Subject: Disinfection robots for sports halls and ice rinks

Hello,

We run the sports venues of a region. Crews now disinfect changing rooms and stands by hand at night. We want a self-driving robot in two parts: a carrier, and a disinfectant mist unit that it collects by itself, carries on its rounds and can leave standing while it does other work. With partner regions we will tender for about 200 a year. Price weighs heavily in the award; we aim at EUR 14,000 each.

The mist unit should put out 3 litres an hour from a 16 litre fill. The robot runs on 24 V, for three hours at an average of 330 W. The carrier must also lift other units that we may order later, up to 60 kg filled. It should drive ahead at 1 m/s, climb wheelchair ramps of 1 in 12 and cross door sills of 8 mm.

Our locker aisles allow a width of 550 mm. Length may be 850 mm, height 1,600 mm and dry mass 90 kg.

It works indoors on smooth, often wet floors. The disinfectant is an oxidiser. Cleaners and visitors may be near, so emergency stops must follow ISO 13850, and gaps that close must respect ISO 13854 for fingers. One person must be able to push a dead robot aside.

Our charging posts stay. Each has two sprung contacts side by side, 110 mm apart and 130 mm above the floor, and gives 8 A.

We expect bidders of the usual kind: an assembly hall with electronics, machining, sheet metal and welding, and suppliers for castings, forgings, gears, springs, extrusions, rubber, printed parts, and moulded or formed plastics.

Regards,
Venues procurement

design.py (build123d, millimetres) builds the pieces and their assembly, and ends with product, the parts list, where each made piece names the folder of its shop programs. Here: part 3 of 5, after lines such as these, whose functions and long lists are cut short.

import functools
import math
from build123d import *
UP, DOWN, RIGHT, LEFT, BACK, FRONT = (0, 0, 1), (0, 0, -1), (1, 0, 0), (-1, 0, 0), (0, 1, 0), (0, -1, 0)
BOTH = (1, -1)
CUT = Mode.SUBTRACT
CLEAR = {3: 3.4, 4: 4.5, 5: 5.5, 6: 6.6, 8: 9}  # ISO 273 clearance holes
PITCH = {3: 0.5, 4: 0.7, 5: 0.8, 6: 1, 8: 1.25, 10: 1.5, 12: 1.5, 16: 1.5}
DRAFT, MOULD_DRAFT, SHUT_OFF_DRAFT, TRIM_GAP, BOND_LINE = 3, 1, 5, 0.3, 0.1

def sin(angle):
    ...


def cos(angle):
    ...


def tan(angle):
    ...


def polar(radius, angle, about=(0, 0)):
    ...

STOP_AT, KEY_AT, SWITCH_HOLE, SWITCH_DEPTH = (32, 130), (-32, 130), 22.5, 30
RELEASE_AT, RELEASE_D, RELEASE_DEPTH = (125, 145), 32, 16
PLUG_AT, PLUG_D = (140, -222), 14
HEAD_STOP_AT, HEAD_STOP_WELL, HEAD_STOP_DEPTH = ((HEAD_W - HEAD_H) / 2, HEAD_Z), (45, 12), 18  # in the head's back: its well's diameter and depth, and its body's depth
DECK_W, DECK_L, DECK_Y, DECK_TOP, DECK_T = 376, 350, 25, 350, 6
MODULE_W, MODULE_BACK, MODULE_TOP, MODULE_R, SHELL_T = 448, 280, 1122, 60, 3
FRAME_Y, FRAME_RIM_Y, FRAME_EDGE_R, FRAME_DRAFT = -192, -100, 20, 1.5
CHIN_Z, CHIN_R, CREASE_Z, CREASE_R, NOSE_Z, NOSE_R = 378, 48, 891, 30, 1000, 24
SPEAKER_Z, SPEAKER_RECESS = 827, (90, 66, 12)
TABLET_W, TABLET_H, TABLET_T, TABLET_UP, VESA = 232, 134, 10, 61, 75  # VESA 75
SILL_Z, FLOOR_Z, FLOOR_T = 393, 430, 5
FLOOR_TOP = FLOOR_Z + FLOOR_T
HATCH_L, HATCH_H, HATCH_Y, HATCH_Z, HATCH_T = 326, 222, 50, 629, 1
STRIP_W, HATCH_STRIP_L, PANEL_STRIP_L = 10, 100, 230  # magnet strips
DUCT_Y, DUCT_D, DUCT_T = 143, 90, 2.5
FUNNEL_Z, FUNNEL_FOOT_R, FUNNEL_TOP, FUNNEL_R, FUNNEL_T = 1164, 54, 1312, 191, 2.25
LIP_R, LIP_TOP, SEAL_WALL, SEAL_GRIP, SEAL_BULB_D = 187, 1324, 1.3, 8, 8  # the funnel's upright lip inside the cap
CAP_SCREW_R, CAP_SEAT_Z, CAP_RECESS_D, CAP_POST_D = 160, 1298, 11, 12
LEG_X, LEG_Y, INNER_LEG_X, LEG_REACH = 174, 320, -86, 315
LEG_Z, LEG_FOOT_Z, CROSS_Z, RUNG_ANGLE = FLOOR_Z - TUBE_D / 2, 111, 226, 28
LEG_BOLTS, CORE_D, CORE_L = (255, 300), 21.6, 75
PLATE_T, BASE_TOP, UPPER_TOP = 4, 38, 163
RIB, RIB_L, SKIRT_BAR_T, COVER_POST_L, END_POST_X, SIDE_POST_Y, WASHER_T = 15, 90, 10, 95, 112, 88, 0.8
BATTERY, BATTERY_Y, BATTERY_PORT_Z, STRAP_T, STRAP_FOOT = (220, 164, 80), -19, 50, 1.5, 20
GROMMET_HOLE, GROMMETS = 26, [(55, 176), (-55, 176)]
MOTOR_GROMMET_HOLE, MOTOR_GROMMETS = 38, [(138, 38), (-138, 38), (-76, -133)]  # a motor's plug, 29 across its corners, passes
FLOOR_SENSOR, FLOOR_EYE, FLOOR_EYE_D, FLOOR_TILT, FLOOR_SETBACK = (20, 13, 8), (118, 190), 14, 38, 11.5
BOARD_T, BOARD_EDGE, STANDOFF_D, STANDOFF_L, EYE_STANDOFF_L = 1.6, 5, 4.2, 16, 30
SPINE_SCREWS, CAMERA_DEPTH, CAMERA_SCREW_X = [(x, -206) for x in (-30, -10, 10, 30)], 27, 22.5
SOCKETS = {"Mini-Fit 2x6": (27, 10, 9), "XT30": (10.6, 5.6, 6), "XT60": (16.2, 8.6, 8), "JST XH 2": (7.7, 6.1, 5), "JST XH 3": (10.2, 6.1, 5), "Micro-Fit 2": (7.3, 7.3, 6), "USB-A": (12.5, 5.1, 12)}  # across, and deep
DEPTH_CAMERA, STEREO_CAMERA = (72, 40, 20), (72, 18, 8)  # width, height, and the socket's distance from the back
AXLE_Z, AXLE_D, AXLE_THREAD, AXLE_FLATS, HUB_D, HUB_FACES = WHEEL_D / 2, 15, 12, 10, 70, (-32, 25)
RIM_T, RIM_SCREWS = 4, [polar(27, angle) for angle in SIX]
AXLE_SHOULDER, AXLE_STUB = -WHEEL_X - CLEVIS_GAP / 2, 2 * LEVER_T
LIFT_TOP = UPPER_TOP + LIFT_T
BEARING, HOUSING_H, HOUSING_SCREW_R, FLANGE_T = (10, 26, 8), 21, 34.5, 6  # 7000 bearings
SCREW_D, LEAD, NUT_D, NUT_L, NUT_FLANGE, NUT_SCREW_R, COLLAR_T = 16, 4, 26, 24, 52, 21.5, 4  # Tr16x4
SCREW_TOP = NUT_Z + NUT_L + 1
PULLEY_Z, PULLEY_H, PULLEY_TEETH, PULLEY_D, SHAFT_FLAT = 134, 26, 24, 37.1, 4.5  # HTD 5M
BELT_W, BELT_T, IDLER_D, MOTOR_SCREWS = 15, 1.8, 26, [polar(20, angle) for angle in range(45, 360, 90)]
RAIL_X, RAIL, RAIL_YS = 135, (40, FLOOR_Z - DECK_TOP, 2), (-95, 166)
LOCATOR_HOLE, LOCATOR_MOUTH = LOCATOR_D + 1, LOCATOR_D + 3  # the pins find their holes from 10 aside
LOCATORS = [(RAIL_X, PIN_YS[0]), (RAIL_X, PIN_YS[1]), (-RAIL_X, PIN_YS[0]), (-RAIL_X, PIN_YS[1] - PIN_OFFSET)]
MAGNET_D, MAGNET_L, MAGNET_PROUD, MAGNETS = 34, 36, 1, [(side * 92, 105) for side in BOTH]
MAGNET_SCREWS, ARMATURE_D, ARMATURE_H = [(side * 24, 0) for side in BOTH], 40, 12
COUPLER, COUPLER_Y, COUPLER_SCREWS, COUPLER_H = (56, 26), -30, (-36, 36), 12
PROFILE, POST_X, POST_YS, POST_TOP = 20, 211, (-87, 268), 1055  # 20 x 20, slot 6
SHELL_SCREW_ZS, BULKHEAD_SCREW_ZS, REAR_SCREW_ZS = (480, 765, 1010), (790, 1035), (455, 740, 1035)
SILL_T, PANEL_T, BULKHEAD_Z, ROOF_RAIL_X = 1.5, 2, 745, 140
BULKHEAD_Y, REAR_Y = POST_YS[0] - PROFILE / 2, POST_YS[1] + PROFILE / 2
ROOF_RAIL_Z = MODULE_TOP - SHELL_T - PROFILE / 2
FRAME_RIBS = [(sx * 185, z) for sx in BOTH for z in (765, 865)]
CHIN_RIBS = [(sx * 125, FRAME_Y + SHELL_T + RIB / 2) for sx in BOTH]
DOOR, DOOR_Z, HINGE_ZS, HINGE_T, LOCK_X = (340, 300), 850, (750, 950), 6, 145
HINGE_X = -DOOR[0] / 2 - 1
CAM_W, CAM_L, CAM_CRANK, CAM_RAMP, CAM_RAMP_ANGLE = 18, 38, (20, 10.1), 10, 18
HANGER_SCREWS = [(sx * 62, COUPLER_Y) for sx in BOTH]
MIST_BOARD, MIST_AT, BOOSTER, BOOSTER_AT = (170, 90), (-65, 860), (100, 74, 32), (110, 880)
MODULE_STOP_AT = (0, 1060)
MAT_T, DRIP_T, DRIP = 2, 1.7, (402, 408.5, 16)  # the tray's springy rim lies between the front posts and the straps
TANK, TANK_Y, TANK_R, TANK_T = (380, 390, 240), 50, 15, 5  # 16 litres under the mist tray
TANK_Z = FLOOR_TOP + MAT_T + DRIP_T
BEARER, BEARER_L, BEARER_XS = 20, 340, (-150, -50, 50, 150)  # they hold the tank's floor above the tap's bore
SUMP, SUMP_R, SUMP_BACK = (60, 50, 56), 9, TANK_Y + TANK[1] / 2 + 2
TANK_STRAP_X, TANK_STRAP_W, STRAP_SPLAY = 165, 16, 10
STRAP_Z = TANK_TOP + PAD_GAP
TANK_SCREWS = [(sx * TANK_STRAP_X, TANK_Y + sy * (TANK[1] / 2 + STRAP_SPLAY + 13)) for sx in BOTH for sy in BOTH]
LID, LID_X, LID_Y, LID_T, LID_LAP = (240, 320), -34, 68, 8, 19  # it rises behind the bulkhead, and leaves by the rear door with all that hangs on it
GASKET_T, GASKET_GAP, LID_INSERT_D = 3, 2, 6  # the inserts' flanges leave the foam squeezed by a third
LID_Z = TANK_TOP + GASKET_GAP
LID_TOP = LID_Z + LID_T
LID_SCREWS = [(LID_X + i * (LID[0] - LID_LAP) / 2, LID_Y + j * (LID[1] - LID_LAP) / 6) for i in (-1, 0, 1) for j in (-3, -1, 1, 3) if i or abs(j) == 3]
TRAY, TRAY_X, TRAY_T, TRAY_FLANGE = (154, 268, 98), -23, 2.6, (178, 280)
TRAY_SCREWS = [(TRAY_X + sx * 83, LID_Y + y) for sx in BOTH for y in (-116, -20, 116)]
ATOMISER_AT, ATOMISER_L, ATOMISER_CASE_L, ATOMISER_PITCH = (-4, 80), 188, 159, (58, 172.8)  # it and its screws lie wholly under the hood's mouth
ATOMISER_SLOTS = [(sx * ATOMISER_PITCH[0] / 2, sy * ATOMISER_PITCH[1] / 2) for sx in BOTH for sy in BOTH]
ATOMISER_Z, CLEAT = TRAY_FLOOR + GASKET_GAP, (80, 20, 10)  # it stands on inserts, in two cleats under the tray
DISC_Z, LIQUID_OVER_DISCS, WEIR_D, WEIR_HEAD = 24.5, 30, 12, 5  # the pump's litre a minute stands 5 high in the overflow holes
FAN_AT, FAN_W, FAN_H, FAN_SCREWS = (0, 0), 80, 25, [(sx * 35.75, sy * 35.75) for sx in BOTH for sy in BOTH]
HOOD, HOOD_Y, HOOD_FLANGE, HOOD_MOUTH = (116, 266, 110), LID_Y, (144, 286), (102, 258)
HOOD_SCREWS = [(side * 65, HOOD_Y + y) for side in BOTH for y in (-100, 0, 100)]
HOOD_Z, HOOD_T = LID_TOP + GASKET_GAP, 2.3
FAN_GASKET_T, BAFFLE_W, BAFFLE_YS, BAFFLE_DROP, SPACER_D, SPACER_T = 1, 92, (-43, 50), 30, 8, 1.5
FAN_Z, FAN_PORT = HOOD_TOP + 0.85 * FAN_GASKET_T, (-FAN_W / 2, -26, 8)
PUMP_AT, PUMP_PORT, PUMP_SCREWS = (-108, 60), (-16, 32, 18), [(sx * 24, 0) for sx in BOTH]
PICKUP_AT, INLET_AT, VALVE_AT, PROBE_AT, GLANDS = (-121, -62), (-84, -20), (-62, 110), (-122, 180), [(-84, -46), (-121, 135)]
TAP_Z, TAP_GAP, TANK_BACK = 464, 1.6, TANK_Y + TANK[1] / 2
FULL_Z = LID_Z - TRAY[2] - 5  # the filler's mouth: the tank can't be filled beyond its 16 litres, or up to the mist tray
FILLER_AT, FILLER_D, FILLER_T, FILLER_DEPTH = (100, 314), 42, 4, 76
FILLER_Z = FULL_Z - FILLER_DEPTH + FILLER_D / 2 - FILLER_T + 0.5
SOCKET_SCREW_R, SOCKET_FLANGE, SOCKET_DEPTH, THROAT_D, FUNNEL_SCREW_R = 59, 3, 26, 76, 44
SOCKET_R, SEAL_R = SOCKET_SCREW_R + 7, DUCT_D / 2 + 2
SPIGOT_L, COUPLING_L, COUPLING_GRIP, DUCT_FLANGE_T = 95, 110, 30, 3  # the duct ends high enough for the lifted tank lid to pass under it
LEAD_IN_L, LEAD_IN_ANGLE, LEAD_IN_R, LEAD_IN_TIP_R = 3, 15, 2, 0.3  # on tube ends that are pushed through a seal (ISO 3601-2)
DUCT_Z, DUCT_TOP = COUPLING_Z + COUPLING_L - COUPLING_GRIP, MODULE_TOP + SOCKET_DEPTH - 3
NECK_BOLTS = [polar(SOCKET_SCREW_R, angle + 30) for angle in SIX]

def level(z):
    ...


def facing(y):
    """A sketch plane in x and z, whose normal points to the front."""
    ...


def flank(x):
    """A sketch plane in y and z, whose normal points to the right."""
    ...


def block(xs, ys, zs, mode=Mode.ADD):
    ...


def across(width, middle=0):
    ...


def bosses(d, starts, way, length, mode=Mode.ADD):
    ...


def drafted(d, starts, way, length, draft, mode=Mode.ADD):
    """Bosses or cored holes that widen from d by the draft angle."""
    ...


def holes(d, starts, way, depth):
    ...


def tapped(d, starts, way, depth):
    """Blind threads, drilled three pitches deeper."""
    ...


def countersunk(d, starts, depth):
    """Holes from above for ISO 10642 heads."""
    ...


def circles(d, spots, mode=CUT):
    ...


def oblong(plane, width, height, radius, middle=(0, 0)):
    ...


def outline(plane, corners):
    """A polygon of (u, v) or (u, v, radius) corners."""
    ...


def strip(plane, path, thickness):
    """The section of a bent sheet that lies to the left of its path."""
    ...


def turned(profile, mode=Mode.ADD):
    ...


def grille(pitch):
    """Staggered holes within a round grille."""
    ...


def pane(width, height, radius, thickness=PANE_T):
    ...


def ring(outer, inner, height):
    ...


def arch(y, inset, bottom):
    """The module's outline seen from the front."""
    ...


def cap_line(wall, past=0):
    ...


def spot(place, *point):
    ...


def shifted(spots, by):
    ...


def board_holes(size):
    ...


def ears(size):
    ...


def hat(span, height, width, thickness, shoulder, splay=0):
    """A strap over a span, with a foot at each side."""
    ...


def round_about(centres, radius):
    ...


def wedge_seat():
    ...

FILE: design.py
def make_sensor_wedge():
    """It aims a floor sensor, and keeps the corner lamp's light off it."""
    (length, width, _), seat = FLOOR_SENSOR, wedge_seat()
    with BuildPart() as wedge:
        extrude(oblong(seat.offset(1), length + 4, width + 6, 3), -3 * FLOOR_SETBACK)
        split(bisect_by=Plane.XY)
        extrude(oblong(seat, length + 0.5, width + 0.5, 1), 1, mode=CUT)
        holes(9, [seat.origin], -seat.z_dir, 3 * FLOOR_SETBACK)
    return wedge.part


def camera(width, height, port):
    with BuildPart() as unit:
        extrude(oblong(Plane.XY, width, height, 7), CAMERA_DEPTH)
        bosses(9, [(x, 0, CAMERA_DEPTH) for x in (-24, 0, 24)], UP, 3)
        holes(3, [(side * CAMERA_SCREW_X, 0, 0) for side in BOTH], UP, 6)
        block(across(13, width / 2), across(2.6), across(8.4, port), CUT)  # USB-C
    return unit.part


def make_depth_camera():
    return camera(*DEPTH_CAMERA)


def make_stereo_camera():
    return camera(*STEREO_CAMERA)


def mushroom(depth):
    with BuildPart() as button:
        turned([(0, -depth), (11, -depth), (11, 0), (14.5, 0), (14.5, 6), (9, 7), (9, 11), (18, 11), (18, 17, 3), (0, 20)])  # 22 mm panel hole
    return button.part


def make_stop_button():
    return mushroom(SWITCH_DEPTH)


def make_head_stop_button():
    with BuildPart() as button:
        add(mushroom(HEAD_STOP_DEPTH))
        block((-11, -5.5), across(10.2), across(4.9, 4 - HEAD_STOP_DEPTH), CUT)  # JST PH 4
    return button.part


def make_module_stop_button():
    return mushroom(SWITCH_DEPTH)


def make_release_button():
    with BuildPart() as button:
        turned([(0, -RELEASE_DEPTH), (11, -RELEASE_DEPTH), (11, 0), (RELEASE_D / 2, 0), (RELEASE_D / 2 - 1.5, 1.5), (11, 1.5), (10.5, 0.5), (10, 1.2), (0, 1.2)])
        block(across(8.2), across(4.9), across(9, -RELEASE_DEPTH), CUT)  # JST PH 3
    return button.part


def make_key_switch():
    with BuildPart() as switch:
        turned([(0, -SWITCH_DEPTH), (11, -SWITCH_DEPTH), (11, 0), (14.5, 0), (13, 4), (8, 4), (8, 7), (0, 7)])
        block(across(2), across(9), (2, 7), CUT)
    return switch.part


def open_grommet(d):
    hole = d / 2
    with BuildPart() as grommet:
        turned([(hole - 2, -1.5, 1), (hole + 2, -1.5), (hole + 2, 0), (hole, 0), (hole, PLATE_T), (hole + 2, PLATE_T), (hole + 2, PLATE_T + 1.5), (hole - 2, PLATE_T + 1.5, 1)])
    return grommet.part


def make_grommet():
    return open_grommet(GROMMET_HOLE)


def make_motor_grommet():
    return open_grommet(MOTOR_GROMMET_HOLE)


def make_service_plug():
    with BuildPart() as plug:
        turned([(0, -6), (PLUG_D / 2 - 0.5, -6), (PLUG_D / 2 + 0.7, -3.1), (PLUG_D / 2, -3.1), (PLUG_D / 2, 0), (9.5, 0), (9, 0.8), (0, 1.2)])
    return plug.part


def make_tie_mount():
    with BuildPart() as mount:
        block(across(13), across(13), (0, 1.5))
        block(across(9), across(6), (0, 4.5))
        block(across(5), across(6), (1.5, 3.2), CUT)
    return mount.part


def make_tank_mount():
    return make_tie_mount()


# Module frame


def leg_places():
    return [Pos(-LEG_X, -LEG_Y, LEG_Z), Pos(INNER_LEG_X, -LEG_Y, LEG_Z), *(Pos(side * LEG_X, LEG_Y, LEG_Z) * Rot(0, 0, 180) for side in BOTH)]


def leg_bolts():
    return [spot(place, 0, y)[:2] for place in leg_places() for y in LEG_BOLTS]


def make_module_floor():
    x, front = POST_X + PROFILE / 2 - 0.5, FRAME_Y + SHELL_T + 0.5
    half = [(x - 9, front, 18), (x - 9, BULKHEAD_Y - 1), (x, BULKHEAD_Y - 1), (x, REAR_Y)]
    with BuildPart() as floor:
        with BuildSketch():
            add(outline(Plane.XY, half + [(-u, *rest) for u, *rest in half[::-1]]))
            with Locations((0, -75), (0, 20), (0, 110), (-50, 200), (50, 200)):
                RectangleRounded(76, 66, 12, mode=CUT)
            with Locations((0, front)):
                RectangleRounded(40, 34, 6, mode=CUT)
            circles(5, leg_bolts() + LOCATORS)
            circles(4, TANK_SCREWS + HANGER_SCREWS)
            circles(CLEAR[5], [(side * POST_X, y) for side in BOTH for y in POST_YS])
            circles(CLEAR[4], CHIN_RIBS)
        extrude(amount=FLOOR_T)
        countersunk(6, [(*at, FLOOR_T) for at in MAGNETS], FLOOR_T)
    return floor.part


def rail(side):
    """It stands on the deck; its screws are driven through the holes for the locating pins."""
    width, height, wall = RAIL
    pins = [y for x, y in LOCATORS if x * side > 0]
    with BuildPart() as tube:
        with BuildSketch(facing(RAIL_YS[1])):
            RectangleRounded(width, height, 2 * wall)
            RectangleRounded(width - 2 * wall, height - 2 * wall, wall, mode=CUT)
        extrude(amount=RAIL_YS[1] - RAIL_YS[0])
        with Locations([Plane((0, y, -height / 2), z_dir=DOWN).location for y in pins]):
            CounterSinkHole(LOCATOR_HOLE / 2, LOCATOR_MOUTH / 2, 2 * wall, 90)
        holes(CLEAR[5], [(0, y, 0) for y in pins], UP, height)
    return tube.part


def make_right_rail():
    return rail(1)


def make_left_rail():
    return rail(-1)


def make_coupler_hanger():
    drop = FLOOR_Z - DECK_TOP - 2 * COUPLER_H - STRAP_T
    with BuildPart() as hanger:
        add(hat(2 * HANGER_SCREWS[0][0] - 26, drop, 44, STRAP_T, STRAP_T))
        extrude(oblong(level(drop), COUPLER[0] + 1, COUPLER[1] + 1, 3.5), STRAP_T, mode=CUT)
        holes(CLEAR[4], [(x, 0, drop) for x in COUPLER_SCREWS], UP, STRAP_T)
    return hanger.part


def slot_profile():
    side = [(10, -9.5), (10, -3.1), (8.2, -3.1), (8.2, -5.5), (6.6, -5.5), (3.9, -2.8)]
    side += [(x, -y) for x, y in side[::-1]]
    return [(round(x * cos(a) - y * sin(a), 2), round(x * sin(a) + y * cos(a), 2)) for a in range(0, 360, 90) for x, y in side]


def extrusion(length):
    with BuildPart() as bar:
        with BuildSketch():
            Polygon(*slot_profile(), align=None)
            Circle(2.1, mode=CUT)
        extrude(amount=length)
        holes(5, [(0, 0, 0), (0, 0, length - 16)], UP, 16)
    return bar.part


def make_module_post():
    return extrusion(POST_TOP - FLOOR_TOP)


def make_roof_rail():
    return extrusion(REAR_Y - BULKHEAD_Y)


def make_slot_nut():
    """Its sprung ball presses on the slot's floor, so it stays where it is pushed. The origin is on the profile's face; the slot runs along y."""
    half = [(2.9, -0.5), (2.9, -1.8), (5, -1.8), (5, -3.3), (3, -5.3)]
    with BuildPart() as nut:
        extrude(outline(facing(10), half + [(-x, z) for x, z in half[::-1]]), 15)
        holes(4, [(0, 0, 0)], DOWN, 6)
        with Locations((0, 6.5, -4.63)):
            Sphere(1.5)
    return nut.part


def end_plate(bottom, screw_zs):
    with BuildSketch() as sketch:
        add(facing(0).to_local_coords(arch(0, SHELL_T + 0.3, bottom)))
        circles(CLEAR[4], [(side * POST_X, z) for side in BOTH for z in screw_zs])
        circles(CLEAR[5], [(side * ROOF_RAIL_X, ROOF_RAIL_Z) for side in BOTH])
    return sketch.sketch

def make_bulkhead():
    with BuildPart() as plate:
        with BuildSketch():
            add(end_plate(BULKHEAD_Z, BULKHEAD_SCREW_ZS))
            circles(CLEAR[4], FRAME_RIBS + shifted(ears(BOOSTER), BOOSTER_AT))
            circles(STANDOFF_D, shifted(board_holes(MIST_BOARD), MIST_AT))
        extrude(amount=PANEL_T)
    return plate.part


def hinge_screws(side):
    return [(HINGE_X + side * 14, z + k * 12) for z in HINGE_ZS for k in BOTH]


def make_rear_panel():
    with BuildPart() as panel:
        with BuildSketch():
            add(end_plate(FLOOR_Z + 0.5, REAR_SCREW_ZS))
            with Locations((0, DOOR_Z)):
                RectangleRounded(DOOR[0] + 4, DOOR[1] + 4, 14, mode=CUT)
            circles(CLEAR[4], hinge_screws(-1))
            circles(SWITCH_HOLE, [MODULE_STOP_AT])
            circles(25, [(0, TAP_Z)])
            add(oblong(Plane.XY, 38, 18, 4, (0, TAP_Z + 14)), mode=CUT)  # passes over the tap's handle
            add(oblong(Plane.XY, 60, FILLER_DEPTH + 18, 8, (FILLER_AT[0], FULL_Z - FILLER_DEPTH / 2 - 1)), mode=CUT)  # and over the filler
        extrude(amount=PANEL_T)
    return panel.part


def make_rear_door():
    with BuildPart() as door:
        with BuildSketch():
            RectangleRounded(*DOOR, 12)
            circles(CLEAR[4], shifted(hinge_screws(1), (0, -DOOR_Z)))
            circles(SWITCH_HOLE, [(LOCK_X, 0)])
        extrude(amount=PANEL_T)
    return door.part


def make_hinge_leaf():
    """The pin lies along z; the panel is at y = -HINGE_T."""
    with BuildPart() as leaf:
        block((-22, 0), (-HINGE_T, 0), across(40))
        bosses(10, [(0, 0, -20)], UP, 40)
        block((-8, 8), across(16), across(20.2), CUT)
        bosses(4, [(0, 0, -20)], UP, 40)
        holes(4, [(-14, 0, k * 12) for k in BOTH], FRONT, HINGE_T)
    return leaf.part


def make_door_leaf():
    with BuildPart() as leaf:
        block((6.5, 22), (-HINGE_T, 0), across(40))
        block((0, 8), (-5, 0), across(20))
        bosses(10, [(0, 0, -10)], UP, 20)
        holes(4.1, [(0, 0, -10)], UP, 20)
        holes(4, [(14, 0, k * 12) for k in BOTH], FRONT, HINGE_T)
    return leaf.part


def make_lock_body():
    with BuildPart() as body:
        turned([(7.05, -12), (11, -12), (11, 0), (14.5, 0), (13, 3), (7.05, 3)])
    return body.part


def make_lock_barrel():
    with BuildPart() as barrel:
        bosses(14, [(0, 0, 3)], DOWN, 15.5)
        block(across(8), across(8), (-14, -12))
        block(across(2), across(9), (-2, 3), CUT)
        holes(4, [(0, 0, -14)], UP, 9)
    return barrel.part


def make_lock_cam():
    """Cranked, so that its tip lies on the inside of the rear panel; the ramp on its leading edge draws the door in by 3."""
    knee, rise = CAM_CRANK
    ramp = [(0, rise), (-CAM_W / 2 - 2, rise, STRAP_T), (-CAM_W / 2 - 2 - CAM_RAMP, rise - CAM_RAMP * tan(CAM_RAMP_ANGLE))]
    with BuildPart() as cam:
        extrude(strip(Plane.XZ, [(-10, 0), (knee, 0, 2 * STRAP_T), (knee, rise, STRAP_T), (CAM_L, rise)], STRAP_T), CAM_W / 2, both=True)
        extrude(strip(flank(CAM_L), ramp[::-1], STRAP_T), knee + 5 - CAM_L)
        block(across(8.2), across(8.2), (0, STRAP_T), CUT)
    return cam.part


def make_screw_pad():
    return ring(14, 2.7, 10)


def make_chin_pad():
    """A screw pad whose face follows the inside of the chin"""
    radius = CHIN_R - SHELL_T - BOND_LINE
    with BuildPart() as pad:
        add(make_screw_pad())
        with Locations((0, 0, radius)):
            Cylinder(radius, 2 * radius, rotation=(0, 90, 0), mode=Mode.INTERSECT)
    return pad.part


def make_ledge():
    return pane(HATCH_L - 86, 26, 2, SHELL_T)


def make_magnet_strip():
    """A fingertip pulls the hatch off its two strips with 16 N."""
    return pane(HATCH_STRIP_L, STRIP_W, 1, SHELL_T - HATCH_T)


def make_panel_magnet():
    return pane(PANEL_STRIP_L, STRIP_W, 1, SHELL_T - HATCH_T)


def make_keeper():
    """Three of these fit inside the front frame's window, so the upper panel pulls off for the fuses and plugs behind it."""
    return pane(PANEL_STRIP_L, STRIP_W, 1, HATCH_T)


def make_speaker_bezel():
    """z runs forward from the back of the upper panel."""
    width, height, radius = SPEAKER_RECESS
    with BuildPart() as bezel:
        extrude(oblong(Plane.XY, width + 14, height + 14, radius + 7), -3)
        extrude(oblong(Plane.XY, width - 0.6, height - 0.6, radius - 0.3), SHELL_T)
        extrude(oblong(level(SHELL_T), width - 3, height - 3, radius - 1.5), -4, taper=45, mode=CUT)
        holes(3.4, [(u, v, 0) for u, v in grille(5.5)], DOWN, 3)
    return bezel.part


def make_speaker():
    with BuildPart() as speaker:
        turned([(0, -5), (22, -1), (22, 0), (25, 0), (25, -3), (14, -11), (14, -19), (0, -19)])
    return speaker.part


def make_tablet_plug():
    """An angled USB-C plug on the tablet's right edge, with its cable leaving down the brow."""
    with BuildPart() as plug:
        extrude(oblong(level(1.5), 13, 34, 3, (7.5, -8)), 8)
        block((-6.5, 2), across(8.3), across(2.54, 5))
    return plug.part


# Wet system


def make_tank_mat():
    with BuildPart() as mat:
        with BuildSketch():
            with Locations((0, TANK_Y)):
                RectangleRounded(*TANK[:2], 15)
            circles(10, leg_bolts() + LOCATORS + HANGER_SCREWS)
        extrude(amount=MAT_T)
    return mat.part


def drip_body(wall, past=0):
    """The drip tray upside down."""
    width, length, height = DRIP
    grow = past * tan(DRAFT) - wall
    with BuildPart() as body:
        extrude(oblong(level(-past), width + 2 * grow, length + 2 * grow, 20 + grow), height - wall + past, taper=DRAFT)
        fillet(body.edges().group_by(Axis.Z)[-1], 7 - wall)
    return body.part


def make_drip_tray():
    with BuildPart() as tray:
        add(drip_body(0))
        add(drip_body(DRIP_T, 1), mode=CUT)
    return tray.part


def tank_body(wall):
    """Its floor drains into a sump at the tap."""
    with BuildPart() as sump:
        block(across(SUMP[0] - 2 * wall), (SUMP_BACK - SUMP[1] + wall, SUMP_BACK - wall), (wall, SUMP[2] - wall))
        fillet(sump.edges(), SUMP_R - wall)
    with BuildPart() as body:
        block(across(TANK[0] - 2 * wall), across(TANK[1] - 2 * wall, TANK_Y), (BEARER + wall, TANK[2] - wall))
        fillet(body.edges(), TANK_R - wall)
        add(sump.part)
        fillet(body.edges(Select.NEW), 2 + wall)
    return body.part


def make_tank_bearer():
    with BuildPart() as bearer:
        Box(BEARER, BEARER_L, BEARER)
    return bearer.part


def tank_mouth():
    return oblong(Plane.XY, LID[0] - 2 * LID_LAP, LID[1] - 2 * LID_LAP, 6, (LID_X, LID_Y))


def make_tank():
    with BuildPart() as tank:
        add(tank_body(0))
        add(tank_body(TANK_T), mode=CUT)
        extrude(Pos(0, 0, TANK[2]) * tank_mouth(), -TANK_T, mode=CUT)
        holes(FILLER_D, [(FILLER_AT[0], TANK_BACK, FILLER_Z - TANK_Z)], FRONT, TANK_T)
        holes(LID_INSERT_D, [(*screw, TANK[2]) for screw in LID_SCREWS], DOWN, TANK_T)
        holes(16.5, [(0, SUMP_BACK, TAP_Z - TANK_Z)], FRONT, TANK_T)
    return tank.part


def make_tank_strap():
    return hat(TANK[1], STRAP_Z - FLOOR_TOP, TANK_STRAP_W, STRAP_T, TANK_R, STRAP_SPLAY)


def make_lid_gasket():
    with BuildPart() as gasket:
        with BuildSketch():
            with Locations((LID_X, LID_Y)):
                RectangleRounded(*LID, 10)
                RectangleRounded(LID[0] - 2 * LID_LAP, LID[1] - 2 * LID_LAP, 6, mode=CUT)
            circles(8.5, LID_SCREWS)
        extrude(amount=GASKET_T)
    return gasket.part


def flanged_insert(length):
    radius = LID_INSERT_D / 2 + 0.03  # its barbs, 0.4 proud, melt into the wall
    with BuildPart() as insert:
        turned([(0, -length), (radius - 0.5, -length), (radius, 1 - length), (radius, 0), (4, 0), (4, GASKET_GAP), (2, GASKET_GAP), (2, 1 - length), (0, 1 - length)])
    return insert.part


def make_lid_insert():
    return flanged_insert(10)


def make_hood_insert():
    return flanged_insert(LID_T - 1)


def make_tank_lid():
    with BuildPart() as lid:
        with BuildSketch():
            with Locations((LID_X, LID_Y)):
                RectangleRounded(*LID, 10)
            add(oblong(Plane.XY, *HOOD_MOUTH, 10, (0, HOOD_Y)), mode=CUT)
            circles(LID_INSERT_D, HOOD_SCREWS)
            circles(CLEAR[4], LID_SCREWS)
            circles(10, [PICKUP_AT, INLET_AT, PROBE_AT])
            circles(12, GLANDS)
            circles(2.7, TRAY_SCREWS)
            circles(2.2, shifted(PUMP_SCREWS, PUMP_AT))
        extrude(amount=LID_T)
    return lid.part


def tray_body(wall, size=TRAY, sheet=TRAY_T):
    """The mist tray upside down, or its hood, on the sheet that it is drawn from."""
    width, length, depth = size
    with BuildPart() as body:
        block(across(width + 90), across(length + 90), (-10, sheet - wall))
        extrude(oblong(level(sheet - wall), width - 2 * wall, length - 2 * wall, 13 - wall), depth - sheet, taper=DRAFT)
        fillet(body.edges().group_by(Axis.Z)[-1], 6 - wall)
    return body.part


def make_mist_tray():
    weir = LID_Z - ATOMISER_Z - DISC_Z - LIQUID_OVER_DISCS + WEIR_HEAD - WEIR_D / 2
    with BuildPart() as tray:
        add(tray_body(0))
        add(tray_body(TRAY_T), mode=CUT)
        extrude(oblong(Plane.XY, *TRAY_FLANGE, 8), TRAY[2], mode=Mode.INTERSECT)
        holes(4, [(x - TRAY_X, LID_Y - y, 0) for x, y in TRAY_SCREWS], UP, TRAY_T)
        holes(CLEAR[6], [(x - TRAY_X, LID_Y - y, TRAY[2]) for x, y in shifted(ATOMISER_SLOTS, ATOMISER_AT)], DOWN, TRAY_T)
        holes(10.5, [(VALVE_AT[0] - TRAY_X, LID_Y - VALVE_AT[1], TRAY[2])], DOWN, TRAY_T)
        holes(WEIR_D, [(0, y, weir) for y in (-30, 0, 30)], RIGHT, TRAY[0])  # overflow
    return tray.part


def make_tray_cleat():
    with BuildPart() as cleat:
        Box(*CLEAT)
        holes(LID_INSERT_D, [(side * ATOMISER_PITCH[0] / 2, 0, CLEAT[2] / 2) for side in BOTH], DOWN, CLEAT[2])
    return cleat.part


def hood_windows():
    with BuildSketch() as windows:
        circles(THROAT_D, shifted([FAN_AT], (0, -HOOD_Y)), Mode.ADD)
        circles(DUCT_D + 0.2, [(0, DUCT_Y - HOOD_Y)], Mode.ADD)
    return windows.sketch


def make_mist_hood():
    """With the duct's coupling slid up and six screws out, it leaves by the rear door; the atomiser then comes out through the lid's mouth."""
    with BuildPart() as hood:
        add(tray_body(0, HOOD, HOOD_T))
        add(tray_body(HOOD_T, HOOD, HOOD_T), mode=CUT)
        extrude(oblong(Plane.XY, *HOOD_FLANGE, 8), HOOD[2], mode=Mode.INTERSECT)
        extrude(hood_windows(), HOOD[2], mode=CUT)
        holes(CLEAR[4], [(x, y - HOOD_Y, 0) for x, y in HOOD_SCREWS + shifted(FAN_SCREWS, FAN_AT)], UP, HOOD[2])
    return hood.part


def make_hood_gasket():
    with BuildPart() as gasket:
        with BuildSketch():
            with Locations((0, HOOD_Y)):
                RectangleRounded(*HOOD_FLANGE, 8)
                RectangleRounded(*HOOD_MOUTH, 10, mode=CUT)
            circles(8.5, HOOD_SCREWS)
        extrude(amount=GASKET_T)
    return gasket.part


def make_fan_gasket():
    with BuildPart() as gasket:
        with BuildSketch():
            RectangleRounded(FAN_W + 4, FAN_W + 4, 4)
            Circle(THROAT_D / 2, mode=CUT)
            circles(CLEAR[4], FAN_SCREWS)
        extrude(amount=FAN_GASKET_T)
    return gasket.part


def make_baffle():
    """It shields the fan from the fountains and turns its air forward, to sweep all six discs. The origin is under the fan, on its upper face."""
    front, back = BAFFLE_YS
    with BuildPart() as baffle:
        extrude(strip(flank(0), [(front, -SHELL_T), (back, -SHELL_T, 2 * SHELL_T), (back, BAFFLE_DROP - 0.5)], SHELL_T), BAFFLE_W / 2, both=True)
        holes(CLEAR[4], [(*screw, 0) for screw in FAN_SCREWS], DOWN, SHELL_T)
    return baffle.part


def make_baffle_spacer():
    return ring(SPACER_D, SPACER_D - 2 * SPACER_T, BAFFLE_DROP)


def make_atomiser():
    discs = [(side * 24.5, -side * 12 + 45 * k, 27.45) for side in BOTH for k in (-1, 0, 1)]
    with BuildPart() as unit:
        extrude(oblong(Plane.XY, 84.5, ATOMISER_L, 9), 0.8)
        extrude(outline(Plane.XZ, [(-42.25, 0), (42.25, 0), (42.25, 24), (0, 27.45), (-42.25, 24)]), ATOMISER_CASE_L / 2, both=True)
        bosses(28, discs, DOWN, 5)
        holes(16, discs, DOWN, 3)
        bosses(9, [(0, -40, 25)], UP, 12)
        with Locations((0, -40, 41)):
            Sphere(7)
        bosses(11, [(0, -ATOMISER_CASE_L / 2, 14)], FRONT, 11)
        holes(5, [(*slot, 0) for slot in ATOMISER_SLOTS], UP, 0.8)
    return unit.part


def make_drain_valve():
    with BuildPart() as valve:
        block((-42, 11), across(22), (-20, 0))
        bosses(10, [(0, 0, 0)], UP, 8)
        holes(5, [(0, 0, 8)], DOWN, 28)
    return valve.part


def make_fan_frame():
    with BuildPart() as frame:
        extrude(oblong(Plane.XY, FAN_W, FAN_W, 4), FAN_H)
        holes(THROAT_D, [(0, 0, 0)], UP, FAN_H)
        block(across(FAN_W), across(4), (0, 3))
        block(across(4), across(FAN_W), (0, 3))
        turned([(0, 0), (16, 0), (16, 3.9), (12, 3.9), (12, 19.9), (0, 19.9)])
        holes(4.3, [(*screw, 0) for screw in FAN_SCREWS], UP, FAN_H)
        block(across(9, FAN_PORT[0]), across(6.2, FAN_PORT[1]), across(4.9, FAN_PORT[2]), CUT)  # JST PH 2
    return frame.part


def make_fan_impeller():
    with BuildPart() as impeller:
        bosses(32, [(0, 0, 4)], UP, 19)
        with Locations((0, 0, 13.5)), PolarLocations(25, 7):
            Box(21.5, 21, 1.2, rotation=(-42, 0, 0))
        holes(24.1, [(0, 0, 4)], UP, 16)
    return impeller.part


def make_inlet_duct():
    with BuildPart() as duct:
        extrude(oblong(Plane.XY, FAN_W, FAN_W, 4), 6)
        bosses(FAN_W - 1, [(0, 0, 0)], UP, 24)
        holes(THROAT_D - 1, [(0, 0, 0)], UP, 24)
        for y in range(-30, 31, 10):
            block(across(2 * math.sqrt(38.5**2 - y**2)), across(1.6, y), (20, 24))
        holes(CLEAR[4], [(*screw, 0) for screw in FAN_SCREWS], UP, 6)
    return duct.part


def make_funnel_neck():
    """The roof closes the O-ring's groove."""
    top, bore, wall = FUNNEL_Z - MODULE_TOP, DUCT_D / 2 + 0.5, SOCKET_FLANGE
    screws = round_about([(0, 0)], FUNNEL_SCREW_R)
    with BuildPart() as neck:
        turned([(SEAL_R + 0.05, 0), (SEAL_R, 3.2), (bore, 3.2), (bore - 0.4, top - wall, wall / 2), (THROAT_D / 2, top - wall), (THROAT_D / 2 + 0.1, top),
                (bore + 2.4, top), (bore + 3.5, wall, 1.5), (SOCKET_R, wall), (SOCKET_R, 0)])
        drafted(7, [(*screw, SOCKET_DEPTH) for screw in screws], UP, top - SOCKET_DEPTH - 1, MOULD_DRAFT)
        drafted(2.9, [(*screw, top) for screw in screws], DOWN, 13.5, -0.6, CUT)
        holes(CLEAR[4], [(*bolt, 0) for bolt in NECK_BOLTS], UP, wall)
    return neck.part


def make_duct_seal():
    with BuildPart() as seal:
        Torus(DUCT_D / 2 + 1, 1.25)
    return seal.part


def lead_in(end, out):
    """From a tube's end to its full diameter; out is 1 at its top and -1 at its foot."""
    return [(DUCT_D / 2 - LEAD_IN_L * tan(LEAD_IN_ANGLE), end, LEAD_IN_TIP_R), (DUCT_D / 2, end - out * LEAD_IN_L, LEAD_IN_R)]


def make_mist_duct():
    bore, length = DUCT_D / 2 - DUCT_T, DUCT_TOP - DUCT_Z
    with BuildPart() as duct:
        turned([(bore, length), *lead_in(length, 1), *lead_in(0, -1)[::-1], (bore, 0)])
    return duct.part


def make_duct_flange():
    """The duct hangs by it from the funnel neck's bolts."""
    with BuildPart() as flange:
        add(ring(2 * SOCKET_R + 4, DUCT_D + 0.2, DUCT_FLANGE_T))
        holes(CLEAR[4], [(*bolt, 0) for bolt in NECK_BOLTS], UP, DUCT_FLANGE_T)
    return flange.part


def make_spigot_collar():
    """The slip coupling stands on it."""
    return ring(DUCT_D + 16, DUCT_D + 0.2, DUCT_FLANGE_T)


def make_hood_spigot():
    bore = DUCT_D / 2 - DUCT_T
    with BuildPart() as spigot:
        turned([(bore, SPIGOT_L), *lead_in(SPIGOT_L, 1), (DUCT_D / 2, 0), (bore, 0)])
    return spigot.part


def make_slip_coupling():
    """Its two lip seals are drawn as squeezed."""
    bore, lip = DUCT_D / 2 + 0.4, DUCT_D / 2 - 0.03
    half = [(bore, 18), (lip, 16), (lip, 10), (bore, 8), (bore, 1), (bore + 1, 0), (bore + 2.6, 0), (bore + 2.6, 5), (bore + 6, 7), (bore + 6, 19), (bore + 2.6, 21)]
    with BuildPart() as coupling:
        turned(half + [(r, COUPLING_L - z) for r, z in half[::-1]])
    return coupling.part


def make_edge_seal():
    """It grips the funnel's lip, and the cap squeezes its bulb by a fifth; what condenses in the cap drips off it into the funnel. The origin is on the lip's top."""
    outer, lean = LIP_R + 0.8, SEAL_GRIP * tan(DRAFT)
    inner = outer - FUNNEL_T + 0.1
    with BuildPart() as seal:
        turned([(inner - lean - SEAL_WALL, -SEAL_GRIP), (inner - lean, -SEAL_GRIP), (inner, 0), (outer, 0), (outer - lean, -SEAL_GRIP), (outer - lean + SEAL_WALL, -SEAL_GRIP), (outer + SEAL_WALL, 2.5), (inner - SEAL_WALL, 2.5)])
        with Locations((0, 0, SEAL_WALL + SEAL_BULB_D / 2)):
            Torus((inner + outer) / 2, SEAL_BULB_D / 2)
    return seal.part


def cap_post_cut():
    """Length on the axis and slope of the end that is cemented under the cap."""
    (r0, z0), (r1, z1) = (corner[:2] for corner in cap_line(FUNNEL_T)[1:3])
    slope = (z1 - z0) / (r0 - r1)
    return round(z0 + slope * (r0 - CAP_SCREW_R) - CAP_SEAT_Z - FUNNEL_T - 0.1, 1), round(math.degrees(math.atan(slope)), 1)


def make_cap_post():
    length, slope = cap_post_cut()
    with BuildPart() as post:
        bosses(CAP_POST_D, [(0, 0, 0)], UP, length + CAP_POST_D)
        split(bisect_by=Plane((0, 0, length), z_dir=(sin(slope), 0, cos(slope))), keep=Keep.BOTTOM)
        tapped(4, [(0, 0, 0)], UP, 12)
    return post.part


def make_pump():
    with BuildPart() as pump:
        block(across(58), across(16), (0, 3))
        extrude(oblong(facing(-10), 36, 38, 5, (0, 19)), 32)
        bosses(32, [(0, -10, 18)], BACK, 52)
        bosses(10, [(side * 10, -28, 38) for side in BOTH], UP, 10)
        holes(CLEAR[3], [(*screw, 0) for screw in PUMP_SCREWS], UP, 3)
        with Locations(Plane(PUMP_PORT, BACK, LEFT)):
            Box(*SOCKETS["JST XH 2"], align=(Align.CENTER, Align.CENTER, Align.MAX), mode=CUT)
    return pump.part


def hose_fitting(tail):
    with BuildPart() as fitting:
        with BuildSketch():
            RegularPolygon(7, 6, major_radius=False)
        extrude(amount=8)
        bosses(10, [(0, 0, -LID_T)], UP, LID_T + 16)
        bosses(7, [(0, 0, 0)], DOWN, tail)
        holes(4, [(0, 0, 16)], DOWN, tail + 16)
    return fitting.part


def make_tray_inlet():
    return hose_fitting(30)


def make_dip_tube():
    return hose_fitting(LID_TOP - TANK_Z - BEARER - TANK_T - 4)


def make_level_probe():
    """The origin is on the underside of the lid."""
    with BuildPart() as probe:
        bosses(10, [(0, 0, 0)], UP, 12)
        bosses(16, [(0, 0, 0)], DOWN, 5)
        bosses(8, [(0, 0, 0)], DOWN, 210)
        bosses(24, [(0, 0, -94), (0, 0, -182)], DOWN, 22)
    return probe.part


def make_gland():
    with BuildPart() as gland:
        turned([(3.2, -8), (6, -8), (6, 5.5), (8.35, 5.5), (8.35, 16), (6, 22), (3.2, 22)])
        with BuildSketch():
            RegularPolygon(7.5, 6, major_radius=False)
            Circle(3.2, mode=CUT)
        extrude(amount=3.5)
    return gland.part


def make_filler_neck():
    """An upright cup behind the rear panel, whose branch is welded into the tank's wall. The origin is the middle of its mouth."""
    axis, reach = (0, 0, FILLER_Z - FULL_Z), FILLER_AT[1] - TANK_BACK
    with BuildPart() as neck:
        turned([(0, 0), (24, 0), (24, -FILLER_DEPTH - 2 * FILLER_T, 3), (0, -FILLER_DEPTH - 2 * FILLER_T)])
        bosses(FILLER_D - 0.2, [axis], FRONT, reach + TANK_T)
        bosses(FILLER_D + 28, [(0, -reach, axis[2])], BACK, FILLER_T)
        holes(38, [(0, 0, 0)], DOWN, FILLER_DEPTH)
        holes(FILLER_D - 2 * FILLER_T, [axis], FRONT, reach + TANK_T)
    return neck.part


def make_strainer():
    with BuildPart() as strainer:
        turned([(0, -60), (15, -60), (18.7, 0), (23, 0), (23, 1.5), (17.5, 1.5), (14, -59), (0, -59)])
        holes(2.5, [(u, v, -60) for u, v in grille(4.5) if math.hypot(u, v) < 12], UP, 1)
    return strainer.part


def make_filler_cap():
    """It is tight; the tank breathes through the mist tray's overflow holes."""
    with BuildPart() as cap:
        turned([(0, 0), (24, 0), (24, -16), (28, -16), (28, 4, 2), (0, 4)])
        holes(5, [(*polar(29, angle), -16) for angle in range(15, 360, 30)], UP, 20)
    return cap.part


def make_drain_tap():
    """z runs rearward from its washer."""
    with BuildPart() as tap:
        turned([(4, -16), (8, -16), (8, 0), (13, 0), (13, 3), (10.5, 3), (10.5, 56), (6, 56), (6, 68), (4, 68), (4, 50), (0, 50), (0, 44), (4, 44)])
        bosses(8, [(0, 8, 47)], BACK, 8)
        block(across(32), (15, 20), across(7, 47))
    return tap.part


def make_tap_washer():
    return ring(26, 16, 2)


def make_tap_nut():
    return nut(16, 22, 8)


# Fasteners

HEADS = {
    "ISO4762": {3: (5.5, 3), 4: (7, 4), 5: (8.5, 5)},
    "ISO7380": {3: (5.7, 1.65), 4: (7.6, 2.2), 5: (9.5, 2.75), 6: (10.5, 3.3), 8: (14, 4.4)},
    "ISO10642": {5: (11.2, 0), 6: (13.44, 0)},
    "TAPPING": {2.9: (5.5, 2.4), 3.5: (6.6, 2.9)},
}


def screw(standard, d, length):
    head, height = HEADS[standard][d]
    shank = [(0, -length), (0.38 * d, -length), (d / 2, 0.12 * d - length)]
    crown = {
        "ISO4762": [(d / 2, 0), (head / 2, 0), (head / 2, 0.9 * height), (0.45 * head, height)],
        "ISO10642": [(d / 2, (d - head) / 2), (head / 2, 0)],
    }.get(standard, [(d / 2, 0), (head / 2, 0), (head / 2, 0.25 * height), (0.38 * head, 0.7 * height), (0.24 * head, height)])
    with BuildPart() as part:
        turned([*shank, *crown, (0, height)])
        with BuildSketch(level(height)):
            if standard == "TAPPING":
                Rectangle(0.85 * d, 0.2 * d)
                Rectangle(0.2 * d, 0.85 * d)
            else:
                RegularPolygon((0.4 if standard == "ISO4762" else 0.31) * d, 6, major_radius=False)
        extrude(amount=-0.4 * d, mode=CUT)
    return part.part


def nut(d, flats, height, collar=0):
    with BuildPart() as part:
        with BuildSketch():
            RegularPolygon(flats / 2, 6, major_radius=False)
        extrude(amount=height)
        if collar:
            bosses(0.94 * flats, [(0, 0, height)], UP, collar)
        holes(d, [(0, 0, 0)], UP, height + collar)
    return part.part


def set_screw(d):
    with BuildPart() as part:
        turned([(0, 0), (d / 2, 0), (d / 2, 0.1 * d - 8), (0.4 * d, -8), (0, -8)])
        with BuildSketch():
            RegularPolygon(d / 4, 6, major_radius=False)
        extrude(amount=-d / 2, mode=CUT)
    return part.part


def make_set_screw_m4():
    return set_screw(4)


def make_lock_nut_m4():
    return nut(4, 7, 3.2, 1.8)


def make_nut_m8():
    return nut(8, 13, 6.8)


def make_thin_nut_m10():
    return nut(10, 16, 5)


def make_axle_nut():
    return nut(AXLE_THREAD, 18, 6)


def make_panel_nut():
    return nut(22, 26, 4)


def make_washer_m4():
    return ring(9, 4.3, WASHER_T)


def make_sealing_washer():
    return ring(9, 4.1, WASHER_T)


def make_washer_m8():
    return ring(16, 8.4, 2 * WASHER_T)


def make_end_washer():
    return ring(15, 5.3, 1.2)


def make_cam_washer():
    return ring(12, 4.3, 1)


def make_standoff():
    return ring(STANDOFF_D, 3, STANDOFF_L)


def make_eye_standoff():
    return ring(STANDOFF_D, 3, EYE_STANDOFF_L)


# Parts list

STEEL, SHEET_STEEL, STAINLESS, ALLOY, SHEET_ALLOY = "mild steel S235", "steel DC01", "stainless steel 304", "aluminium 6061-T6", "aluminium 5052-H32"
STRONG_STEEL = "structural steel S355"
WHITE, GREY, DARK, BLACK, NATURAL = "#f1f2f2 paint", "#85878b paint", "#202124 paint", "black plastic", "#e4e2d8 plastic"

MADE = [  # material, finish, pieces
    ("ABS", WHITE, "Skirt, Front cover, Rear cover, Side cover, Charging cover, Side skirt, Shoulder, Top cover, Right shell, Left shell, Roof, Funnel, Funnel cap"),
    ("ABS", "#d5d9de paint", "Upper panel, Lower panel"),
    ("ABS", GREY, "Front frame"),
    ("ABS", "#4c86a6 paint", "Waist"),
    ("ABS", "white plastic", "Cover rib, Cover post, Skirt bar, Cap post, Ledge, Screw pad, Right guard, Left guard"),
    ("acrylic", "#0c0c0e plastic", "End band, Side band, Visor, Camera window, Stereo window"),
    ("acrylic", "#ffa836 plastic", "Amber lens"),
    ("acrylic", "#38b8f5 plastic", "Eye diffuser"),
    ("acrylic", "#838789 plastic", "Dock window"),
    ("ABS", "#f1f2f2 plastic", "Head shell, Head back, Funnel neck"),
    ("PA12", "#d5d9de paint", "Speaker bezel, Cable cowl"),
    ("PA12", WHITE, "Tablet clip"),
    ("ABS", "#a3a39e plastic", "Corner dome"),
    ("PA12", BLACK, "Hatch pull, Inlet duct, Chin pad, Sensor wedge"),
    (STRONG_STEEL, DARK, "Base plate, Upper plate, Module floor"),
    (STRONG_STEEL, "#b9bcba paint", "Crown plate"),
    (STRONG_STEEL, "zinc steel", "Neck spine, Torque lever"),
    (STEEL, DARK, "Right rail, Left rail"),
    (STEEL, WHITE, "Leg, Inner leg, Cross leg, Rung, Rear tie"),
    (STEEL, "zinc steel", "Spring cap"),
    (SHEET_STEEL, "zinc steel", "Battery strap, Battery stop, Corner bracket, Coupler hanger, Deck cover, Keeper, Lock cam"),
    (SHEET_STEEL, WHITE, "Hatch"),
    (SHEET_STEEL, "#a2a5a8 paint", "Sill"),
    (STAINLESS, "stainless steel", "Tank strap"),
    ("stainless steel 303", "stainless steel", "Pivot pin, Locating pin, Pulley spacer"),
    (ALLOY, "aluminium", "Frame post, Crown post, Castor bracket, Spring guide, Swing arm, Clevis, Stay, Lift base, Bearing housing, Guide column, Lift ram, Armature post, Leg core"),
    (ALLOY, "#5a5c5e paint", "Deck"),
    ("aluminium 6063-T6", "aluminium", "Module post, Roof rail"),
    (SHEET_ALLOY, "aluminium", "Bulkhead"),
    (SHEET_ALLOY, WHITE, "Rear panel, Rear door"),
    ("brass C360", "brass", "Stop collar"),
    ("brass C360", "nickel", "Charging contact"),
    ("spring steel", "blackened steel", "Front spring, Rear spring"),
    ("rubber EPDM", "black rubber", "Front buffer, Rear buffer, Bump sleeve, Tank mat, Fan gasket"),
    ("foam", "black rubber", "Lid gasket, Hood gasket"),  # closed-cell EPDM
    ("HDPE", NATURAL, "Tank"),
    ("PP", NATURAL, "Tank lid, Drip tray, Tank bearer, Mist tray, Tray cleat, Mist hood, Hood spigot, Spigot collar, Baffle, Baffle spacer, Mist duct, Duct flange"),
    ("FR4", "green plastic", "Power board, Control board, Mist board, Eye board"),
]

HUB = "geared servo hub motor 24 V 100 W with 10:1 planetary gearbox, 5.5 N m, 150 rpm, with two sealed bearings, 1024-line encoder and holding brake"
LEAD_SCREW = "lead screw Tr16x4 with machined ends and bronze flange nut"
GEAR_MOTOR = "brushless servo gear motor 24 V 100 W with battery-free multi-turn absolute encoder and 10:1 planetary gearbox"
FAN, LOCK, HINGE = "axial fan 80x25 with brushless motor, 24 V 4 W IP68", "quarter-turn cam lock 22 mm with detent", "torque hinge 44x40, tapped M4 from behind"
SMALL_CASTOR, LARGE_CASTOR = "swivel castor 50 mm, stem M10x15, 40 kg", "swivel castor 75 mm with elastic tyre, stem M10x15, 70 kg"
LOCKING_CASTOR = "swivel castor 50 mm with total-lock brake, stem M10x15, 40 kg"
BALL_BEARING, ROLLER, TABLET = "angular contact ball bearing 7000, 10x26x8", "stud-type idler roller 26x18, M8", "ten-inch touch tablet with Wi-Fi, 5 V 7.5 W, VESA 75"

BOUGHT = {  # what it is sold as, material, finish, grams
    "Hub stator": (HUB, "steel", "steel", 900),
    "Hub rotor": (HUB, "aluminium", DARK, 260),
    "Omni rim": ("double-row omni wheel rim 140 mm with 16 polyurethane rollers of 32 mm, 50 kg", "aluminium", "#c9cac6 plastic", 640),
    "Pivot bush": ("flanged PTFE-lined bronze plain bearing 10x12x9", "bronze", "bronze", 4),
    "Axle bush": ("flanged PTFE-lined bronze plain bearing 15x17x9", "bronze", "bronze", 5),
    "Stay pin": ("shoulder bolt ISO 7379 10x12, thread M8", "steel", "blackened steel", 22),
    "Ram bush": ("polymer plain bearing 35x39x20", "acetal (POM)", "#d8c87a plastic", 7),
    "Base castor stem": (LARGE_CASTOR, "steel", "zinc steel", 70),
    "Base castor fork": (LARGE_CASTOR, "steel", "zinc steel", 180),
    "Base castor wheel": (LARGE_CASTOR, "PA6", "#77797a plastic", 90),
    "Leg castor stem": (SMALL_CASTOR, "steel", "chrome", 45),
    "Leg castor fork": (SMALL_CASTOR, "steel", "chrome", 85),
    "Leg castor wheel": (SMALL_CASTOR, "PA6", "#77797a plastic", 35),
    "Locking castor stem": (LOCKING_CASTOR, "steel", "chrome", 45),
    "Locking castor fork": (LOCKING_CASTOR, "steel", "chrome", 100),
    "Locking castor wheel": (LOCKING_CASTOR, "PA6", "#77797a plastic", 35),
    "Tube insert": ("ribbed tube insert with steel thread M10, for tube 25x1.5", "PA6", BLACK, 20),
    "Lift screw": (LEAD_SCREW, "steel", "steel", 135),
    "Lift nut": (LEAD_SCREW, "bronze", "bronze", 150),
    "Bearing inner": (BALL_BEARING, "steel", "steel", 6),
    "Bearing outer": (BALL_BEARING, "steel", "steel", 13),
    "Pulley": ("timing pulley HTD 5M, 24 teeth, bore 10", "aluminium", "aluminium", 55),
    "Lift belt": ("timing belt HTD 850-5M, 15 wide", "rubber CR", "black rubber", 45),
    "Tensioner stud": (ROLLER, "steel", "steel", 40),
    "Tensioner roller": (ROLLER, "steel", "steel", 55),
    "Lift motor": (GEAR_MOTOR, "steel", DARK, 1250),
    "Lift motor shaft": (GEAR_MOTOR, "steel", "steel", 40),
    "Home switch": ("photoelectric proximity switch 5 V", "ABS", BLACK, 15),
    "Latch magnet": ("permanent holding magnet 250 N with release coil 24 V 4 W, with flange", "steel", "zinc steel", 230),
    "Armature": ("armature plate 40x8 on a rubber-mounted stud M6, floats by 1 mm", "steel", "nickel", 85),
    "Seat switch": ("safety position switch 24 V 1 A, plunger with 5 mm travel, two positive-opening break and two overlapping make contacts", "PA6", BLACK, 60),
    "Deck coupler": ("blind-mate spring-pin connector, 8 poles 15 A, pad half", "PBT-GF30", BLACK, 50),
    "Module coupler": ("blind-mate spring-pin connector, 8 poles 15 A, 6 mm stroke, pin half", "PBT-GF30", BLACK, 55),
    "Bellows": ("rectangular lift-table bellows of coated fabric, with hook-and-loop cuffs", "fabric", "black fabric", 210),
    "Deck lip": ("push-on finger guard profile with a soft 24 mm lip, for 6 mm plate, vulcanised to a frame", "rubber EPDM", "dark grey rubber", 190),
    "Sealing washer": ("sealing washer M4 with bonded EPDM ring", STAINLESS, "stainless steel", 0.4),
    "Battery": ("lithium-ion battery pack 25.2 V 45 Ah with BMS protection, thermistor and XT60 socket", "ABS", "#2458a8 plastic", 5600),
    "Computer": ("fanless computer 12 V 20 W with radio and inertial unit", "aluminium", DARK, 520),
    "Servo driver": ("two-axis servo driver 24 V 2 x 15 A, CAN, with brake outputs and a 24 V release input that feeds them while it is off", "aluminium", DARK, 300),
    "Converter": ("DC-DC converter 24 V to 12 V 5 A", "aluminium", "aluminium", 110),
    "Booster": ("DC-DC converter 24 V to 45 V 6 A", "aluminium", "aluminium", 450),
    "Lidar": ("2D lidar sensor 5 V 2 W, 25 m", "PC", BLACK, 170),
    "Depth camera": ("depth camera, USB 5 V 2 W", "aluminium", DARK, 95),
    "Stereo camera": ("stereo camera, USB 5 V 1.5 W", "aluminium", DARK, 50),
    "Sonar": ("two-head ultrasonic distance sensor 5 V, I2C address 0x57", "ABS", BLACK, 18),
    "Dock sensor": ("infrared docking sensor 5 V", "ABS", BLACK, 15),
    "Range sensor": ("wide-angle infrared obstacle sensor 5 V", "ABS", BLACK, 15),
    "Floor sensor": ("time-of-flight cliff sensor 5 V, 3 degree infrared beam, 2 m, I2C address 0x10, self-adhesive", "ABS", BLACK, 3),
    "Corner lamp": ("amber LED module 12 V 0.7 W, self-adhesive", "PC", "#ffb040 plastic", 7),
    "Stop button": ("emergency stop button 22 mm, two break contacts 24 V 3 A", "PA6", "red plastic", 45),
    "Head stop button": ("short-body emergency stop button 22 mm, two break contacts 24 V 2 A", "PA6", "red plastic", 25),
    "Module stop button": ("illuminated emergency stop button 22 mm, two break contacts 24 V 3 A, red while active and grey while not (ISO 13850)", "PA6", "red plastic", 45),
    "Release button": ("flush latching push button 22 mm, lit while on, 24 V 3 A", "PA6", "#d9828c plastic", 18),
    "Key switch": ("key switch 22 mm, off - on - reset, 24 V 5 A", "zinc", "chrome", 60),
    "Panel nut": ("panel nut M22x1", "brass", "nickel", 6),
    "End washer": ("large washer ISO 7093 M5", "steel", "zinc steel", 1.5),
    "Cam washer": ("large washer ISO 7093 M4", "steel", "zinc steel", 0.8),
    "Grommet": ("open grommet 22 for a 26 hole", "rubber EPDM", "black rubber", 2),
    "Motor grommet": ("open grommet 34 for a 38 hole", "rubber EPDM", "black rubber", 3),
    "Service plug": ("blanking plug 14", "rubber EPDM", "black rubber", 1),
    "Tie mount": ("self-adhesive cable tie mount 13x13", "PA6", "white plastic", 0.4),
    "Tank mount": ("weld-on cable tie mount 13x13", "HDPE", NATURAL, 0.4),
    "Strap pad": ("self-adhesive EPDM foam tape 15x6", "foam", "black rubber", 2),
    "Lid insert": ("barbed heat-set insert M4, flanged, closed end", "stainless steel 316", "stainless steel", 2),
    "Hood insert": ("barbed heat-set insert M4, flanged, closed end, short", "stainless steel 316", "stainless steel", 1.7),
    "Slip coupling": ("push-fit slip coupling DN 90 with two EPDM lip seals", "PP", "#9a9c9e plastic", 110),
    "Edge seal": ("push-on edge seal with 8 mm sponge bulb, joined to a ring", "rubber EPDM", "white rubber", 70),
    "Slot nut": ("self-holding T-slot nut M4 with spring ball, slot 6", "steel", "zinc steel", 3.5),
    "Hinge leaf": (HINGE, "zinc", DARK, 35),
    "Door leaf": (HINGE, "zinc", DARK, 32),
    "Lock body": (LOCK, "zinc", "chrome", 28),
    "Lock barrel": (LOCK, "zinc", "chrome", 15),
    "Magnet strip": ("self-adhesive anisotropic magnet strip 10x2x100, pull 8 N", "ferrite", BLACK, 8),
    "Panel magnet": ("self-adhesive anisotropic magnet strip 10x2x230, pull 18 N", "ferrite", BLACK, 20),
    "Tablet": (TABLET, "aluminium", "#dfe1e3 paint", 420),
    "Tablet glass": (TABLET, "glass", "#0d1c33 plastic", 75),
    "Tablet plug": ("angled USB-C plug", "PVC", "white plastic", 5),
    "Cable clip": ("P-clip for 3.5 mm cable", STAINLESS, "stainless steel", 1),
    "Speaker": ("loudspeaker 50 mm 8 ohm 2 W", "steel", BLACK, 45),
    "Atomiser": ("six-disc ultrasonic atomiser 45 V 150 W, 3 l/h, with level probe and thermal cut-out", STAINLESS, "stainless steel", 870),
    "Drain valve": ("potted solenoid valve 24 V 3 W, normally open, FKM seat", "PP", BLACK, 60),
    "Pump": ("diaphragm pump 24 V 8 W, 1 l/min, FKM", "PP", BLACK, 220),

    "Fan frame": (FAN, "PBT-GF30", BLACK, 65),
    "Fan impeller": (FAN, "PBT-GF30", BLACK, 25),
    "Tray inlet": ("push-in hose fitting 6 mm, M10, with spout", "PP", "#3a6fb5 plastic", 4),
    "Dip tube": ("push-in hose fitting 6 mm, M10, with dip tube", "PP", "#3a6fb5 plastic", 9),
    "Level probe": ("float level sensor with high and low reed switches, M10", "PP", "white plastic", 35),
    "Filler neck": ("weld-on side filler elbow M48x3", "HDPE", NATURAL, 95),
    "Strainer": ("filler strainer 38", "PP", "white plastic", 8),
    "Filler cap": ("tank cap M48x3 with sealing liner", "PP", "#3a6fb5 plastic", 20),
    "Drain tap": ("drain tap M16x1.5", "PP", "#3a6fb5 plastic", 25),
    "Tap washer": ("flat sealing washer 16x26x2", "rubber FKM", "black rubber", 1),
    "Tap nut": ("back nut M16x1.5", "PP", "#3a6fb5 plastic", 2),
}
STANDARD = {"Circlip": "DIN6799 8", "Gland": "GLAND M12", "Duct seal": "ORING 89.5x2.5", "Standoff": f"STANDOFF M3x{STANDOFF_L}", "Eye standoff": f"STANDOFF M3x{EYE_STANDOFF_L}",
            "Washer M4": "ISO7089 M4", "Lock nut M4": "ISO10511 M4", "Nut M8": "ISO4032 M8", "Thin nut M10": "ISO4035 M10", "Axle nut": "ISO4035 M12x1.5", "Washer M8": "ISO7089 M8", "Set screw M4": "ISO4026 M4x8"}
WETTED = {"Thin nut M10": (STAINLESS, "stainless steel"), "Lock nut M4": (STAINLESS, "stainless steel"), "Duct seal": ("rubber EPDM", "black rubber")}  # these meet the disinfectant or its mist
SCREW_NAMES = {"Cap": "ISO4762", "Button": "ISO7380", "White": "ISO7380", "Countersunk": "ISO10642", "Tapping": "TAPPING"}


def threads(d, starts, way, length, male=False, pitch=None):
    return [{"male": male, "d": d, "pitch": pitch or PITCH[d], "from": start, "to": tuple(Vector(start) + Vector(way) * length)} for start in starts]


ORIGIN = [(0, 0, 0)]
LIFT_SHOULDER = LIFT_TOP + 2 * BEARING[2]
THREADS = {
    "Hub stator": threads(AXLE_THREAD, [(0, 0, AXLE_SHOULDER)], DOWN, AXLE_STUB, True),
    "Hub rotor": threads(4, [(*screw, HUB_FACES[1]) for screw in RIM_SCREWS], DOWN, 7.2),
    "Stay pin": threads(8, ORIGIN, DOWN, 13, True),
    "Armature": threads(6, [(0, 0, ARMATURE_H)], UP, 12, True),
    **dict.fromkeys(("Base castor stem", "Leg castor stem", "Locking castor stem"), threads(10, ORIGIN, UP, 15, True)),
    "Tube insert": threads(10, ORIGIN, UP, 25),
    "Lift screw": threads(5, [(0, 0, SCREW_TOP - LIFT_SHOULDER)], DOWN, 14) + threads(5, [(0, 0, PULLEY_Z + 0.5 - LIFT_SHOULDER)], UP, 14),
    "Lift nut": threads(4, [(*screw, 0) for screw in round_about([(0, 0)], NUT_SCREW_R)], UP, FLANGE_T),
    "Pulley": threads(4, [(5, 0, PULLEY_H - 4)], RIGHT, 8),
    "Tensioner stud": threads(8, [(0, 0, 4)], UP, 15, True),
    "Lift motor": threads(5, [(*screw, 0) for screw in MOTOR_SCREWS], UP, 11),
    **dict.fromkeys(("Depth camera", "Stereo camera"), threads(3, [(side * CAMERA_SCREW_X, 0, 0) for side in BOTH], UP, 6)),
    **dict.fromkeys(("Stop button", "Module stop button", "Key switch"), threads(22, ORIGIN, DOWN, SWITCH_DEPTH, True, 1)),
    **dict.fromkeys(("Head stop button", "Release button"), threads(22, ORIGIN, DOWN, 9, True, 1)),
    "Lock body": threads(22, ORIGIN, DOWN, 12, True, 1),
    "Lock barrel": threads(4, [(0, 0, -14)], UP, 9),
    "Panel nut": threads(22, ORIGIN, UP, 4, False, 1),
    "Slot nut": threads(4, [(0, 0, -0.5)], DOWN, 4.8),
    "Hinge leaf": threads(4, [(-14, 0, k * 12) for k in BOTH], FRONT, HINGE_T),
    "Door leaf": threads(4, [(14, 0, k * 12) for k in BOTH], FRONT, HINGE_T),
    "Tablet": threads(4, [(sx * VESA / 2, sy * VESA / 2, 0) for sx in BOTH for sy in BOTH], UP, 7),
    "Drain valve": threads(10, ORIGIN, UP, 8, True),
    "Level probe": threads(10, ORIGIN, UP, 12, True),
    **dict.fromkeys(("Tray inlet", "Dip tube"), threads(10, ORIGIN, DOWN, LID_T, True)),
    "Filler neck": threads(48, ORIGIN, DOWN, 20, True, 3),
    "Filler cap": threads(48, ORIGIN, DOWN, 16, False, 3),
    "Drain tap": threads(16, ORIGIN, DOWN, 16, True),
    "Tap nut": threads(16, ORIGIN, UP, 8),
    "Lid insert": threads(4, [(0, 0, GASKET_GAP)], DOWN, 10),
    "Hood insert": threads(4, [(0, 0, GASKET_GAP)], DOWN, 8),
}


# Order of assembly: each step places its copies, and gives them their body and their joins
# Steel screws and nuts in metal go in with medium threadlocker.

places, bodies, joins, joints, loops, stops, springs, couples = {}, {"chassis": []}, [], [], [], [], [], []
benches = [[]]


def put(piece, where, body, way=UP, join=None, also=()):
    """Copies of a piece at their places; also: the other parts of a bought unit, as (piece, where, body)."""
    names = []
    for kind, spots, carrier in ((piece, where, body), *also):
        for place in spots if isinstance(spots, list) else [spots]:
            places.setdefault(kind, []).append(place)
            names.append(f"{kind}-{len(places[kind])}")
            bodies.setdefault(carrier, []).append(names[-1])
    benches[-1].append({"put": names, **(way if isinstance(way, dict) else coming(way))})
    joins.extend([name, *join] for name in names if join)
    return names


def coming(way, travel=60):
    return {"from": [round(value, 5) for value in way], "travel": travel}


def axis_of(place, way=UP):
    return tuple((place * Pos(way)).position - place.position)


def fasten(piece, spots, z, body, frame=Pos(), way=UP, sunk=0):
    """Screws or nuts that bear on the level z of a frame, and come from way."""
    seats = [frame * Plane((*at, z), z_dir=way).location for at in spots]
    return put(piece, seats, body, coming(axis_of(frame, way), 10 + sunk + float(piece.rpartition("x")[2]) if " screw " in piece and "x" in piece else 32))


def washered(piece, spots, z, body, frame=Pos(), way=UP, washer="Washer M4"):
    put(washer, [frame * Plane((*at, z), z_dir=way).location for at in spots], body, coming(axis_of(frame, way), 32))
    fasten(piece, spots, z + way[2] * WASHER_T, body, frame, way)
